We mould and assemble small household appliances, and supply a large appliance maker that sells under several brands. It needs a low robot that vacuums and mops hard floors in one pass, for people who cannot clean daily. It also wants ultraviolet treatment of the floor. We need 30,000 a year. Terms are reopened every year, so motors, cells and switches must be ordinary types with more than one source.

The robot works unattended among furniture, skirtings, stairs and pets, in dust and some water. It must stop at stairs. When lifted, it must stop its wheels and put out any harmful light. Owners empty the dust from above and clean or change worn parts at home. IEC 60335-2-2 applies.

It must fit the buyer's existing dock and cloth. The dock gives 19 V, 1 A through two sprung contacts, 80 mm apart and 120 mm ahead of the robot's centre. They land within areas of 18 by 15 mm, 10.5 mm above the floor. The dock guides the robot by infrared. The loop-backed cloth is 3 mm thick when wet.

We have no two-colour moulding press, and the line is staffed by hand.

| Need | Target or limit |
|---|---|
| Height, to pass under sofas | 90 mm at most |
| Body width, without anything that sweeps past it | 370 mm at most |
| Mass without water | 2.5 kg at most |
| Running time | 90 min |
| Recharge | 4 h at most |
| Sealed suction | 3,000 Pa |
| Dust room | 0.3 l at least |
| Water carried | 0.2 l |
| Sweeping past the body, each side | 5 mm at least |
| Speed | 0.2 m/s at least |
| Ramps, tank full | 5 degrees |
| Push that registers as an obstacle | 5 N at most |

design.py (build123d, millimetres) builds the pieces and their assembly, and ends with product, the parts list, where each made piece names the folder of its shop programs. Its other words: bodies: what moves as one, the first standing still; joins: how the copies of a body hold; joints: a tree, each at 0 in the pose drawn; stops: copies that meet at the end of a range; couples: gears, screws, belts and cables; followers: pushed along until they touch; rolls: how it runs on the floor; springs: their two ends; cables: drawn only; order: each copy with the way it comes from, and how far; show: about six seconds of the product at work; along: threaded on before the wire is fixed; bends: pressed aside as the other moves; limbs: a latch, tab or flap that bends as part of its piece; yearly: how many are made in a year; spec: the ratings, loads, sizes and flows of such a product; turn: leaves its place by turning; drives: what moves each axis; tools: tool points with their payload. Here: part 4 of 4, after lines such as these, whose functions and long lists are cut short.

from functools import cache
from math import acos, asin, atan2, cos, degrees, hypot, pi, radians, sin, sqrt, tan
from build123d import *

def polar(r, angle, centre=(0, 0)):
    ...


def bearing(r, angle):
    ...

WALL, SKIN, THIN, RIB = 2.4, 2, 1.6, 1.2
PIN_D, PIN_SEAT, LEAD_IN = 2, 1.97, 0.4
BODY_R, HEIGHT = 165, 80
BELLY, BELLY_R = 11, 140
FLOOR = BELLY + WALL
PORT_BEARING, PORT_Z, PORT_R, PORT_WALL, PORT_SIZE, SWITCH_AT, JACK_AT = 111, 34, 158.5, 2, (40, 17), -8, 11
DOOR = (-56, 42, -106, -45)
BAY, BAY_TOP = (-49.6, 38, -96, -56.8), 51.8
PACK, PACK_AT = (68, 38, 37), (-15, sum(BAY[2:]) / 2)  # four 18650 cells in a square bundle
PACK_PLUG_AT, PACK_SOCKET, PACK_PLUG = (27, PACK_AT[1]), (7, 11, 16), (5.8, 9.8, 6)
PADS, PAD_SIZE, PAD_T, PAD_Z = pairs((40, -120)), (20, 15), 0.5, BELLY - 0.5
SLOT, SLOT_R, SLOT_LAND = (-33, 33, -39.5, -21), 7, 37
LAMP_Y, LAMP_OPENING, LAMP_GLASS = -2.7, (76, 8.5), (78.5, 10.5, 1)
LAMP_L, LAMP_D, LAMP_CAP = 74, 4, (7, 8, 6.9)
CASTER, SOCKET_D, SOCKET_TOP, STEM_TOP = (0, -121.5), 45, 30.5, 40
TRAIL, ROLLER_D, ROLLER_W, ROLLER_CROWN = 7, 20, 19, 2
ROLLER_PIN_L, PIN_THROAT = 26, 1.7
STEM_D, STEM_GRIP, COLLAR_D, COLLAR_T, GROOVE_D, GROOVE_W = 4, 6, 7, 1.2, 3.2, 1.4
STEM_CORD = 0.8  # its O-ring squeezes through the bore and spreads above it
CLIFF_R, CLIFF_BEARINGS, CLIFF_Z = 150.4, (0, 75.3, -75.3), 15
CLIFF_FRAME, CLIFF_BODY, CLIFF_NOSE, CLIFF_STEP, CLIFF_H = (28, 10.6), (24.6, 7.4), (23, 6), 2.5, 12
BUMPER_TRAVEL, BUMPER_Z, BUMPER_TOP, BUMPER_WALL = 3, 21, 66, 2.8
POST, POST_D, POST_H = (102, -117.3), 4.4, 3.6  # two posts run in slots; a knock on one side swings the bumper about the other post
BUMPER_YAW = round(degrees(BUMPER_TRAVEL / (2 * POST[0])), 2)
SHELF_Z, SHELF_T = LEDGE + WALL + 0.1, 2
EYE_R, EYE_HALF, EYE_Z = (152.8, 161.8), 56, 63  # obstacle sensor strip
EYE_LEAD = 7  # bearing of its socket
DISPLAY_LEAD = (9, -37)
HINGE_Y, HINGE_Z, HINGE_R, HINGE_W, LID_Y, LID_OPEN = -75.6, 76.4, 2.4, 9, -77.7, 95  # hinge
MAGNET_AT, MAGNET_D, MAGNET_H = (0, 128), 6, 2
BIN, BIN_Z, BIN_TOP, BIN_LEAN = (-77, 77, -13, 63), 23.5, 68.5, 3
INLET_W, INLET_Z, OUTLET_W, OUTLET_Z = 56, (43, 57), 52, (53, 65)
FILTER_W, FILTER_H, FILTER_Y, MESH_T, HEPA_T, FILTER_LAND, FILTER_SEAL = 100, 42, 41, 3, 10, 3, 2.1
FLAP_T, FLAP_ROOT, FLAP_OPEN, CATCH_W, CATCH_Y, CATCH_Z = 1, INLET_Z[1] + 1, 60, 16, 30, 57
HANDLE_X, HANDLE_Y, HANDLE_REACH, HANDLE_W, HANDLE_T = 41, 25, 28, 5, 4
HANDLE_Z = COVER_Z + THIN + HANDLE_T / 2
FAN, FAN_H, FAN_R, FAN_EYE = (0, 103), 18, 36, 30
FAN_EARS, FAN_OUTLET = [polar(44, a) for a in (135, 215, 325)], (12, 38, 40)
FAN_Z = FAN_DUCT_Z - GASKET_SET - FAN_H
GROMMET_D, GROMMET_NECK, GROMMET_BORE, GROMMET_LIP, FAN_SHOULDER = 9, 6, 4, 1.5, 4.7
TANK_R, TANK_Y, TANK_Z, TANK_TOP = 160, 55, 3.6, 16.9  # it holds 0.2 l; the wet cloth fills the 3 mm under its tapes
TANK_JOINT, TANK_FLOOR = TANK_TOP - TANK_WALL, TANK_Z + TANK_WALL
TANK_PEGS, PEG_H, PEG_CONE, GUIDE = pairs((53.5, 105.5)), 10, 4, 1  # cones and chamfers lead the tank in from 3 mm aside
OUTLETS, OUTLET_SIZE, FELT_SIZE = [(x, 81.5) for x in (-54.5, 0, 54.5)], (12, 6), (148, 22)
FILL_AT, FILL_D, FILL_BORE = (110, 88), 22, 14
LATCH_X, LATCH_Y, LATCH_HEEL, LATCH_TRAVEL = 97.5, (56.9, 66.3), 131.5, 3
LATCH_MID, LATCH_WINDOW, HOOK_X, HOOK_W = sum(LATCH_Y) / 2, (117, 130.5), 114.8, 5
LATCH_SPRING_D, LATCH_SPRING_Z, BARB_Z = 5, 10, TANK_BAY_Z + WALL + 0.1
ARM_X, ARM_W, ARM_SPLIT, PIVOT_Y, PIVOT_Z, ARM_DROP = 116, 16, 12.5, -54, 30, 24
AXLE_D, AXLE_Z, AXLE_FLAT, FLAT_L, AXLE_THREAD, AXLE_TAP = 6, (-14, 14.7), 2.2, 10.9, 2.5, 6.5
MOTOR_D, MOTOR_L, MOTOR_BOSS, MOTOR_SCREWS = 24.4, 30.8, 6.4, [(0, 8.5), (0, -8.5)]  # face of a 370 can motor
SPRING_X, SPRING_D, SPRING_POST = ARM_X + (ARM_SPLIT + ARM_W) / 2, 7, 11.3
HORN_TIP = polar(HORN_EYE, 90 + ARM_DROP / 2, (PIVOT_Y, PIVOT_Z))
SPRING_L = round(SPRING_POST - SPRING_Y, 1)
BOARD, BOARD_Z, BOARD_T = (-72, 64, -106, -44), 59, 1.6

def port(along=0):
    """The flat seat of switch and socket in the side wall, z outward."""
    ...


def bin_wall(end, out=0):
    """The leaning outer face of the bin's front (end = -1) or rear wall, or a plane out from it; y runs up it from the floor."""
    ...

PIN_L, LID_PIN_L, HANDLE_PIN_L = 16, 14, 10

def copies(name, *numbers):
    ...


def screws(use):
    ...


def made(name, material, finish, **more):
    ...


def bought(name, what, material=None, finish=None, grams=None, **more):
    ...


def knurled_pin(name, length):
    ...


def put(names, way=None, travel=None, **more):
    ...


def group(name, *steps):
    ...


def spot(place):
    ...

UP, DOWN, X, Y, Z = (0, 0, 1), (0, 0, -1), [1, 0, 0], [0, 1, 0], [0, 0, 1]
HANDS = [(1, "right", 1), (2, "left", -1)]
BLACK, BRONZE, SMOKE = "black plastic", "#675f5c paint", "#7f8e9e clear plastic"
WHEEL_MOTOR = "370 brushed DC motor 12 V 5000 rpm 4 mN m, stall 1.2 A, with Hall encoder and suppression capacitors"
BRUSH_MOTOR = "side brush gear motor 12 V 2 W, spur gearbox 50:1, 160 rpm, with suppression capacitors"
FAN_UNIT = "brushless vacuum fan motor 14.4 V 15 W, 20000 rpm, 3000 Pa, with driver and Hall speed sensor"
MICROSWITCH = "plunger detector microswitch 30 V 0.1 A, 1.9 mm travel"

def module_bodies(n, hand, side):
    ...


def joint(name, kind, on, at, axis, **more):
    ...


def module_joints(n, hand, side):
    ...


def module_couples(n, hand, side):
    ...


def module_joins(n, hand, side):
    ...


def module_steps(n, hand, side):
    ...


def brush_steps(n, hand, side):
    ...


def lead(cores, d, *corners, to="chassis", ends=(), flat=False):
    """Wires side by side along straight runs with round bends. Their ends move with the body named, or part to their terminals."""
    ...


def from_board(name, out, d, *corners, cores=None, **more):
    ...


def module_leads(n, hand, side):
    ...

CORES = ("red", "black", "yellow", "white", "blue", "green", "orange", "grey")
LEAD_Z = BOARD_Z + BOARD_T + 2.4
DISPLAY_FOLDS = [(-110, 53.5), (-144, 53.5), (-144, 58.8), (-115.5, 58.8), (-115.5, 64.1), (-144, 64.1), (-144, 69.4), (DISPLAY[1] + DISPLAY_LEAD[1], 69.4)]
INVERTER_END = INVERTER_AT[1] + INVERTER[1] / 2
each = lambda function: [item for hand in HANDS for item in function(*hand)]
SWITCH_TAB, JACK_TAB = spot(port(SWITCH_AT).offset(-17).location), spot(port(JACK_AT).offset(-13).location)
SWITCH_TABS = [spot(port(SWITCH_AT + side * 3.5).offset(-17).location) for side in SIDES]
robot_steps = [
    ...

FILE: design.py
    put("Ballast-1", UP, 40), put(screws("ballast"), UP, 40),
    put(copies("Bump switch", 1, 2), UP, 30), put(screws("bump"), UP, 30),
    *[put([f"Brush gearmotor-{n}", f"Brush gearmotor shaft-{n}"], UP, 50) for n in (1, 2)], put(screws("drive"), UP, 30),
    *each(module_steps), put(screws("hood"), UP, 40), put(copies("Wheel spring", 1, 2), UP, 15),
    group("inlet", put("Inlet duct-1"), put("Inlet gasket-1", bin_wall(-1).z_dir * -1, 10)), put("@inlet", UP, 50), put(screws("duct"), UP, 45),
    group("blower", put(["Fan-1", "Fan impeller-1"]), *[put(f"Fan grommet-{n + 1}", Vector(ear).normalized(), 12) for n, ear in enumerate(FAN_EARS)], put("Fan gasket-1", UP, 10)),
    put("@blower", UP, 40), put(copies("Fan screw", 1, 2, 3), UP, 30), put("Exhaust foam-1", UP, 35),
    group("outlet", put("Fan duct-1"), put("Outlet gasket-1", bin_wall(1).z_dir * -1, 10)), put("@outlet", UP, 20), put(screws("fan duct"), UP, 25),
    put("Power switch-1", port(SWITCH_AT).z_dir, 25), put("Charging socket-1", port(JACK_AT).z_dir, 20), put("Socket nut-1", port(JACK_AT).z_dir * -1, 15),
    put("Bumper spring-1", UP, 20), put(screws("leaf"), UP, 20),
    put("Main board-1", UP, 15), put(screws("board"), UP, 15),
    group("top",
          put("Top shell-1"), put("Magnet-1", UP, 10),
          group("display", put("Display bezel-1"), put("Key ring-1", UP, 10), put("Display lens-1", UP, 10),
                group("keys", put("Display board-1"), put(copies("Touch pad", 1, 2, 3, 4, 5), UP, 10)), put("@keys", DOWN, 15), put(screws("display"), DOWN, 15)),
          put("@display", UP, 20),
          group("bin", put("Dust bin-1"), put("Bin flap-1", path=[[0, 8, 0], [0, 0, 35]]), put("Filter gasket-1", path=[[0, -4, 0], [0, 0, 50]]), put("HEPA filter-1", UP, 50), put("Mesh filter-1", UP, 50),
                group("bin cover", put("Bin cover-1"), put("Cover gasket-1", DOWN, 15), put("Bin handle-1", UP, 10), put("Handle pin-1", X, 45), put("Handle pin-2", (-1, 0, 0), 45)), put("@bin cover", UP, 20)),
          put("@bin", UP, 60),
          group("lid", put("Lid-1"), put("Magnet-2", DOWN, 10)), put("@lid", UP, 20), put("Lid pin-1", X, 55), put("Lid pin-2", (-1, 0, 0), 55),
          put("Front panel-1", UP, 15), put(screws("panel"), DOWN, 30)),
    put("@top", UP, 70), put(screws("shell"), DOWN, 65),
    group("bumper", put("Bumper-1"), put("Bumper window-1", UP, 25), put("Bumper rim-1", UP, 20),
          group("eyes", put("Obstacle sensor board-1"), put(copies("Sensor hood", 1, 2, 3, 4, 5), DOWN, 15)), put("@eyes", path=[[0, 0, -8], [0, 190, 0]]), put(screws("eyes"), DOWN, 45)),
    put("@bumper", (0, -1, 0), 200), put("Bumper strip-1", DOWN, 20), put(screws("strip"), DOWN, 15),
    put("Battery pad-1", DOWN, 50), put("Battery-1", DOWN, 50),
    put("Battery cover-1", turn={"at": [0, DOOR[3], BELLY], "axis": X, "angle": 20}, path=[[0, -0.95, 0], [0, 0, -15]]), put(screws("door"), DOWN, 15),
    *each(brush_steps),
]

product = {
    "name": "Robot vacuum cleaner and mop",
    "yearly": 30000,
    "pieces": {
        **made("Chassis", "ABS", BLACK), **made("Top shell", "ABS", BRONZE), **made("Front panel", "ABS", BRONZE), **made("Lid", "ABS", BRONZE),
        **made("Display bezel", "ABS", "chrome"), **made("Key ring", "PC", "#2b2b2d plastic"), **made("Display lens", "PC", "#060607 plastic"),
        **made("Bumper", "ABS", BLACK), **made("Bumper window", "PC", "#150f14 plastic"), **made("Bumper rim", "ABS", "#8d8883 paint"), **made("Bumper strip", "ABS", BLACK),
        **made("Bumper spring", "stainless spring steel 301", "stainless steel", flexible=True),
        **made("Cliff sensor holder", "ABS", BLACK), **made("Cliff sensor window", "PC", "#2a2a2e plastic"), **made("Sensor hood", "ABS", BLACK), **made("Battery cover", "ABS", BLACK),
        **made("Charging pad", "brass C260", "nickel", set=True),
        **made("V strip", "TPE", "#b9babc rubber"), **made("Lamp holder", "ABS", "white plastic"), **made("Lamp reflector", "aluminium 5052-H32", "aluminium"),
        **made("Caster fork", "acetal (POM)", BLACK), **made("Caster roller", "PA6", BLACK), **made("Caster stem", "cold-heading steel C10C", "zinc steel"), **made("Ballast", "steel", "zinc steel"),
        **made("Brush hub", "PP", "#ffc81e plastic"),
        **made("Right gear case", "acetal (POM)", BLACK), **made("Left gear case", "acetal (POM)", BLACK), **made("Right gear cover", "acetal (POM)", BLACK), **made("Left gear cover", "acetal (POM)", BLACK),
        **made("Motor pinion", "PA6", "#e6dcc0 plastic"), **made("First gear", "acetal (POM)", "white plastic"), **made("Second gear", "PA6", "#e6dcc0 plastic"), **made("Final gear", "acetal (POM)", "white plastic"),
        **made("Axle bush", "sintered bronze", "bronze"),
        **made("Axle", "stainless steel 303", "stainless steel", threads=[{"male": False, "d": AXLE_THREAD, "pitch": 0.45, "from": [0, 0, AXLE_Z[0]], "to": [0, 0, AXLE_Z[0] + AXLE_TAP]}]),
        **made("Wheel hub", "ABS", BLACK), **made("Tyre", "TPE", "#262626 rubber"),
        **made("Right wheel hood", "ABS", BLACK), **made("Left wheel hood", "ABS", BLACK), **made("Wheel spring", "spring steel", "steel"),
        **made("Inlet duct", "ABS", "dark grey plastic"), **made("Fan duct", "ABS", "light grey plastic"), **made("Bin tub", "ABS", BLACK),
        **made("Dust bin", "ABS", "clear"), **made("Bin cover", "ABS", "clear"), **made("Bin handle", "ABS", "dark grey plastic"), **made("Bin flap", "rubber NR", "grey rubber"),
        **made("Inlet gasket", "foam", "black foam"), **made("Outlet gasket", "foam", "black foam"), **made("Fan gasket", "foam", "black foam"),
        **made("Cover gasket", "foam", "black foam"), **made("Filter gasket", "foam", "black foam"), **made("Exhaust foam", "foam", "dark grey foam"), **made("Battery pad", "foam", "black foam"),
        **made("Touch pad", "foam", "grey foam"),  # conductive foam
        **made("Tank base", "ABS", SMOKE), **made("Tank top", "ABS", SMOKE), **made("Right latch", "acetal (POM)", "white plastic"), **made("Left latch", "acetal (POM)", "white plastic"),
        **made("Latch spring", "stainless steel 304", "stainless steel"), **made("Fill plug", "silicone", "#3f7fe0 rubber"), **made("Air valve", "silicone", "#5c9df5 rubber"),
        **made("Felt strip", "felt", "#c9ccd4 felt"), **made("Wick", "felt", "white felt"), **made("Hook tape", "fabric", "#2c2c2c fabric"),
        **made("Main board", "FR4", "green"), **made("Display board", "FR4", "green"), **made("Obstacle sensor board", "FR4", "green"), **made("Cliff sensor board", "FR4", "green"),
        **bought("Wheel motor", WHEEL_MOTOR, "steel", "zinc steel", 38, threads=[{"male": False, "d": 2.5, "pitch": 0.45, "from": [x, y, 0], "to": [x, y, -3.5]} for x, y in MOTOR_SCREWS]),
        **bought("Wheel motor rotor", WHEEL_MOTOR, "steel", "copper", 19),
        **bought("Brush gearmotor", BRUSH_MOTOR, "ABS", "grey plastic", 42), **bought("Brush gearmotor shaft", BRUSH_MOTOR, "acetal (POM)", "white plastic", 3),
        **bought("Fan", FAN_UNIT, "ABS", "dark grey plastic", 110), **bought("Fan impeller", FAN_UNIT, "PBT-GF30", "white plastic", 40),
        **bought("Fan grommet", "rubber grommet 6 x 2", "rubber", "black rubber", 0.3),
        **bought("Battery", "lithium-ion battery pack 14.4 V 2.6 Ah, 4 x 18650, with protection board and thermistor", "PVC", "#2a72d4 plastic", 200),
        **bought("Battery connector", "keyed snap-in panel connector, wire to wire, 3 ways, 3 A", "PA6", "white plastic", 1.5),
        **bought("UV lamp", "UV-C cold cathode lamp 4 x 74, 1 W, with silicone caps", "glass", "#d9dde2 plastic", 4),
        **bought("Lamp window", "quartz glass window 78.5 x 10.5 x 1", "glass", "clear", 2),
        **bought("Lamp inverter", "potted cold cathode inverter 14.4 V 1.5 W", "ABS", "#e0b020 plastic", 8),
        **bought("Drop switch", MICROSWITCH, "PBT-GF30", BLACK, 0.6), **bought("Drop switch plunger", MICROSWITCH, "acetal (POM)", "red plastic", 0.05),
        **bought("Bump switch", "slotted optical switch 3.3 V, gap 3 mm", "PC", BLACK, 1),
        **bought("Mesh filter", f"washable mesh pre-filter {FILTER_W} x {FILTER_H} x {MESH_T}", "PP", "grey plastic", 5), **bought("HEPA filter", f"pleated HEPA filter {FILTER_W} x {FILTER_H} x {HEPA_T}", "PP", "white plastic", 12),
        **bought("Bristle tuft", "tuft of nylon bristles, 58 long", "PA6", "#e4e4e0 plastic", 0.4, flexible=True),
        **bought("Power switch", "rocker switch 19 x 13, 24 V 6 A", "PA6", BLACK, 4), **bought("Charging socket", "JACK 5.5x2.1"), **bought("Socket nut", "ISO4035 M8x1"),
        **bought("Magnet", f"MAGNET {MAGNET_D}x{MAGNET_H}"), **bought("Stem ring", f"ORING {GROOVE_D}x{STEM_CORD}"), **bought("Roller pin", f"ISO2338 {PIN_D}x{ROLLER_PIN_L}", "stainless steel", "stainless steel"),
        **knurled_pin("Gear pin", PIN_L), **knurled_pin("Lid pin", LID_PIN_L), **knurled_pin("Handle pin", HANDLE_PIN_L),
        **bought("Motor screw", "ISO7045 M2.5x4"), **bought("Wheel screw", "ISO7045 M2.5x8"),
        **bought("Small screw", "TAPPING 2.2x6.5"), **bought("Large screw", "TAPPING 2.9x9.5"), **bought("Valve screw", "TAPPING 2.2x6.5", "stainless steel", "stainless steel"),
        **bought("Fan screw", f"washer-head tapping screw 2.9 x 8 with shoulder {GROMMET_BORE} x {FAN_SHOULDER}", "steel", "zinc steel", 1.2, threads=[{"male": True, "d": 2.9, "pitch": -1.1, "from": [0, 0, -FAN_SHOULDER], "to": [0, 0, -FAN_SHOULDER - 8]}]),
        **bought("Switch screw", "washer-head tapping screw 2.9 x 6.5", "steel", "zinc steel", 0.7, threads=[{"male": True, "d": 2.9, "pitch": -1.1, "from": [0, 0, 0], "to": [0, 0, -6.5]}]),
    },
    "bodies": {
        "chassis": ["Chassis-1"],
        **module_bodies(*HANDS[0]), **module_bodies(*HANDS[1]),
        "caster": ["Caster fork-1", "Caster stem-1", "Stem ring-1", "Roller pin-1"],
        "roller": ["Caster roller-1"],
        "fan": ["Fan impeller-1"],
        "bumper": ["Bumper-1", "Bumper window-1", "Bumper rim-1", "Bumper strip-1", "Obstacle sensor board-1", *copies("Sensor hood", 1, 2, 3, 4, 5), *screws("eyes"), *screws("strip")],
        "lid": ["Lid-1", "Lid pin-1", "Lid pin-2", "Magnet-2"],
        "bin": ["Dust bin-1", "Bin cover-1", "Cover gasket-1", "Bin flap-1", "Mesh filter-1", "HEPA filter-1", "Filter gasket-1"],
        "handle": ["Bin handle-1", "Handle pin-1", "Handle pin-2"],
        "tank": ["Tank base-1", "Tank top-1", "Fill plug-1", "Air valve-1", *copies("Valve screw", 1, 2), "Felt strip-1", *copies("Wick", 1, 2, 3), *copies("Hook tape", 1, 2), *copies("Latch spring", 1, 2), *copies("Magnet", 5, 6)],
    },
    "joins": [
        *each(module_joins),
        *[[other, f"Cliff sensor holder-{n}", "glue"] for n in (1, 2, 3) for other in ("Chassis-1", f"Cliff sensor board-{n}", *copies("Cliff sensor window", 2 * n - 1, 2 * n))],
        *[[hood, "Obstacle sensor board-1", "glue"] for hood in copies("Sensor hood", 1, 2, 3, 4, 5)],
        ["V strip-1", "Chassis-1", "snap"], ["Lamp window-1", "Chassis-1", "glue"], ["Lamp reflector-1", "Lamp holder-1", "glue"], ["Lamp inverter-1", "Chassis-1", "glue"], ["Power switch-1", "Chassis-1", "snap"], ["Battery pad-1", "Chassis-1", "glue"], ["Battery connector-1", "Chassis-1", "snap"],
        ["Caster stem-1", "Caster fork-1", "press"], ["Roller pin-1", "Caster fork-1", "snap"], ["Stem ring-1", "Caster stem-1", "snap"], ["Bin tub-1", "Chassis-1", "press"],
        ["Bumper rim-1", "Bumper-1", "glue"], ["Bumper window-1", "Bumper-1", "glue"],
        ["Key ring-1", "Display bezel-1", "glue"], ["Display lens-1", "Display bezel-1", "glue"],
        *[[pad_, "Display board-1", "glue"] for pad_ in copies("Touch pad", 1, 2, 3, 4, 5)],
        *[[f"Magnet-{n}", seat, "glue"] for n, seat in enumerate(("Top shell-1", "Lid-1", "Chassis-1", "Chassis-1", "Tank top-1", "Tank top-1"), 1)],
        ["Inlet gasket-1", "Inlet duct-1", "glue"], ["Outlet gasket-1", "Fan duct-1", "glue"], ["Fan gasket-1", "Fan-1", "glue"], ["Exhaust foam-1", "Chassis-1", "glue"],
        ["Bin flap-1", "Dust bin-1", "glue"],  # along its upper edge only
        ["Cover gasket-1", "Bin cover-1", "glue"], ["Filter gasket-1", "Dust bin-1", "glue"], ["Bin cover-1", "Dust bin-1", "snap"],
        ["Tank top-1", "Tank base-1", "weld"],  # ultrasonic
        ["Fill plug-1", "Tank top-1", "press"], ["Air valve-1", "Tank base-1", "snap"], ["Felt strip-1", "Tank base-1", "glue"],
        *[[wick_, "Tank base-1", "press"] for wick_ in copies("Wick", 1, 2, 3)],
    ],
    "joints": [
        joint("tank", "slide", "chassis", (0, TANK_PEGS[0][1], TANK_TOP), DOWN, range=[0, 12], comes_out=True, lifted=True, after={"right latch": LATCH_TRAVEL, "left latch": LATCH_TRAVEL}, holds_by=["Right latch-1", "Chassis-1"]),  # both latches hold its front, and magnets its rear
        *each(module_joints),
        joint("caster", "hinge", "chassis", (*CASTER, SOCKET_TOP), Z),
        joint("roller", "hinge", "caster", (0, CASTER[1] + TRAIL, ROLLER_D / 2), X),
        joint("fan", "hinge", "chassis", (*FAN, FAN_Z), Z),
        joint("bumper", "turn-slide", "chassis", (0, POST[1], SHELF_Z), Y, about=Z, range={"slide": [0, BUMPER_TRAVEL], "turn": [-BUMPER_YAW, BUMPER_YAW]}, after={"bumper.slide": BUMPER_TRAVEL / 2}),
        joint("lid", "hinge", "chassis", (0, HINGE_Y, HINGE_Z), X, range=[0, LID_OPEN], holds_by="hand"),  # magnets keep it shut; open, it leans past upright
        joint("bin", "slide", "chassis", (0, HANDLE_Y, BIN_TOP), Z, range=[0, 60], comes_out=True, holds_by="hand", after={"lid": LID_OPEN}),  # wedged between its two gaskets
        joint("handle", "hinge", "bin", (0, HANDLE_Y, HANDLE_Z), X, range=[0, 90], holds_by="hand", after={"lid": LID_OPEN}),
    ],
    "stops": [
        *[{"joint": f"{hand} arm", "at": at, "between": [f"{hand.title()} gear {half}-1", f"{hand.title()} wheel hood-1"]} for n, hand, side in HANDS for at, half in ((0, "case"), (ARM_DROP, "cover"))],
        *[{"joint": "bumper.slide", "at": at, "between": ["Bumper strip-1", "Chassis-1"]} for at in (0, BUMPER_TRAVEL)],
        {"joint": "lid", "at": LID_OPEN, "between": ["Lid-1", "Top shell-1"]},
    ],
    "couples": each(module_couples),
    "followers": [{"joint": f"{hand} plunger", "between": [f"Drop switch plunger-{n}", f"{hand.title()} gear case-1"], "toward": 1} for n, hand, side in HANDS],
    "springs": [
        *[{"copy": f"Wheel spring-{n}", "from": ["chassis", [side * SPRING_X, SPRING_POST, HORN_TIP[1]]], "to": [f"{hand} arm", [side * SPRING_X, SPRING_POST - SPRING_L, HORN_TIP[1]]]} for n, hand, side in HANDS],
        *[{"copy": f"Latch spring-{n}", "from": ["tank", [side * (LATCH_WINDOW[0] + THIN), LATCH_MID, LATCH_SPRING_Z]], "to": [f"{hand} latch", [side * LATCH_WINDOW[1], LATCH_MID, LATCH_SPRING_Z]]} for n, hand, side in HANDS],
    ],
    "bends": [["Bumper spring-1", "Bumper-1"]],
    "limbs": [{"name": "flap", "of": "Bin flap-1", "box": [[-INLET_W, 0, -FLAP_T], [INLET_W, FLAP_ROOT, 2 * FLAP_T]], "at": spot(bin_wall(-1, -THIN - FLAP_T / 2) * Pos(0, FLAP_ROOT)), "axis": X, "range": [0, FLAP_OPEN]}],
    "rolls": {"along": [0, -1, 0], "wheels": [["right wheel", "Tyre-1"], ["left wheel", "Tyre-2"], ["roller", "Caster roller-1"]]},
    "drives": [
        *[{"joint": f"{hand} wheel", "by": [f"Wheel motor-{n}", f"Wheel motor rotor-{n}"], "rated": 0.15, "peak": 0.5, "speed": 480, "brake": False} for n, hand, side in HANDS],
        *[{"joint": f"{hand} brush", "by": [f"Brush gearmotor-{n}", f"Brush gearmotor shaft-{n}"], "rated": 0.03, "peak": 0.1, "speed": 960} for n, hand, side in HANDS],
        {"joint": "fan", "by": ["Fan-1", "Fan impeller-1"], "rated": 0.005, "peak": 0.01, "speed": 120000},
    ],
    "tools": [{"on": "Tank base-1", "at": [0, TANK_PEGS[0][1], TANK_FLOOR], "payload_kg": 0.2}],
    # Rails. Charge: 19 V 1 A from the dock's pads or the socket, through a diode each to the charger, which reads the pack ahead of the rocker switch; a comparator cuts it off at 16.95 V.
    # Battery: 14.4 V, 3 A at most, through the fuse and the rocker switch. Logic: 3.3 V 0.5 A from the step-down converter, fed by either rail.
    # Wheel motors: an H-bridge each, limited to 0.65 A, and an encoder input, by a six-way lead. Brush motors: a MOSFET each, 0.3 A, two-way leads, the left one crossed at its motor.
    # Fan: battery rail, 1.1 A, with speed command and speed signal, four-way lead. Lamp inverter: a MOSFET, 0.1 A, which either drop switch holds off once it opens.
    # Cliff sensors (four-way), bump switches (three-way), obstacle strip (eight-way) and display (six-way) run on 3.3 V into the controller.
    # There is no stop button: a dropped wheel, a missing floor or the rocker switch stops the drives.
    "cables": [
        *each(module_leads),
        *from_board("battery", 14, 1.3, (75, -72, 42), (PACK_PLUG_AT[0] + PACK_SOCKET[0] / 2, PACK_PLUG_AT[1], 42)),
        # The leads of pack, display and bumper are long enough to be plugged with their pieces lying beside the chassis, and are then folded away.
        *lead(CORES[:3], 1.3, (PACK_AT[0] + PACK[0] / 2, -85.5, 44), (25, -85.5, 44), (25, -85.5, 16), (25, -61, 16), (25, -61, 46), (35.3, -61, 46), (35.3, -61, 22), (*PACK_PLUG_AT, 22), (*PACK_PLUG_AT, BAY_TOP - PACK_SOCKET[2] - PACK_PLUG[2])),
        *from_board("switch", 12, 1.3, (88, -35, LEAD_Z), (88, 41, LEAD_Z), (104, 41, SWITCH_TAB[2]), SWITCH_TAB, cores=("red", "red"), ends=SWITCH_TABS),
        *from_board("jack", 16, 1.1, (85, -31, 67), (85, 50, 67), (100, 52, JACK_TAB[2]), JACK_TAB),
        *from_board("fan", 13, 1.1, (-87.5, -34, LEAD_Z), (-87.5, 92, LEAD_Z), (-87.5, 92, 25), (-44, 94, 25), (*polar(18, 200, FAN), 25)),
        *from_board("lamp", 10, 0.9, (-37, -37, 54), (-46, -47, 54), (47, -47, 54), (49, -60, 40), (49, -60, 19), (49, INVERTER_END, 19)),
        *lead(["white"], 1, (54, INVERTER_END, 17), (54, LAMP_Y - 1.5, 16), (LAMP_L / 2, LAMP_Y - 1.5, 16)),
        *lead(["white"], 1, (58, INVERTER_END, 17), (58, 24, 16), (-58, 24, 16), (-58, LAMP_Y - 1.5, 16), (-LAMP_L / 2, LAMP_Y - 1.5, 16)),
        *from_board("nose cliff", 43, 0.8, (-8, -146, 37), (0, -CLIFF_R, 37), (0, -CLIFF_R, CLIFF_Z + CLIFF_H + 1)),
        *from_board("pads", 12, 1.2, (32, PADS[0][1], 48), (32, PADS[0][1], FLOOR + PAD_T), cores=["red"]),
        *from_board("pads", 9, 1.2, (24, -112, 47), (-32, -112, 47), (-32, PADS[0][1], 32), (-32, PADS[0][1], FLOOR + PAD_T), cores=["black"]),
        *from_board("display", 7, 0.6, *[(DISPLAY_LEAD[0], y, z) for y, z in DISPLAY_FOLDS], cores=["white"] * 6, flat=True),
        *from_board("eyes", 12, 0.8, (-26, -115, 50.5), (-26, -128, 50.5), (38, -128, 50.5), (38, -138, 50.5), (-17, -140, 50.5), (-18, -146, 59), (*bearing(EYE_R[0] + 2, -EYE_LEAD), EYE_Z - BOARD_T - 1.6), to="bumper"),
    ],
    "order": [
        put("Tank base-1"), put(["Right latch-1", "Left latch-1"], UP, 20), put(copies("Latch spring", 1, 2), UP, 20), put("Tank top-1", UP, 15), put("Fill plug-1", UP, 10), put(copies("Magnet", 5, 6), UP, 10),
        put("Air valve-1", DOWN, 15), put(copies("Valve screw", 1, 2), DOWN, 15), put(copies("Wick", 1, 2, 3), DOWN, 10), put("Felt strip-1", DOWN, 10), put(copies("Hook tape", 1, 2), DOWN, 10),
        group("robot", *robot_steps),
        put("@robot", UP, 30, aside={"Right latch-1": [-LATCH_TRAVEL, 0, 0], "Left latch-1": [LATCH_TRAVEL, 0, 0]}),
    ],
    "show": [
        {"move": {"flap": FLAP_OPEN, "roll": 350, "right brush": 1440, "left brush": 1440, "fan": 7200}, "seconds": 2.5, "steady": True},
        {"move": {"bumper.slide": BUMPER_TRAVEL}, "seconds": 0.3},
        {"move": {"bumper.slide": BUMPER_TRAVEL / 2, "bumper.turn": BUMPER_YAW}, "seconds": 0.3},
        {"move": {"bumper.slide": 0, "bumper.turn": 0, "roll": 150, "caster": 180, "right brush": 2160, "left brush": 2160, "fan": 10800}, "seconds": 1.4, "steady": True},
        {"move": {"flap": 0, "lid": LID_OPEN}, "seconds": 0.8},
        {"move": {"handle": 90}, "seconds": 0.4},
        {"move": {"bin": 60}, "seconds": 0.8},
    ],
    "spec": {"size": [None, 2 * BODY_R, HEIGHT], "grams": 2350, "volts": 14.4, "watts": 22, "run_hours": 1.5, "flows": [
        {"of": "air", "in": [0, sum(SLOT[2:]) / 2, FLOOR + 2], "out": [sum(FAN_OUTLET[:2]) / 2, FAN[1] + FAN_OUTLET[2] - 3, FAN_Z + FAN_H / 2], "open": {"flap": FLAP_OPEN}},
        {"of": "water", "in": [*FILL_AT, TANK_FLOOR + 3], "out": [*OUTLETS[1], TANK_FLOOR + 0.5]},
    ]},
}
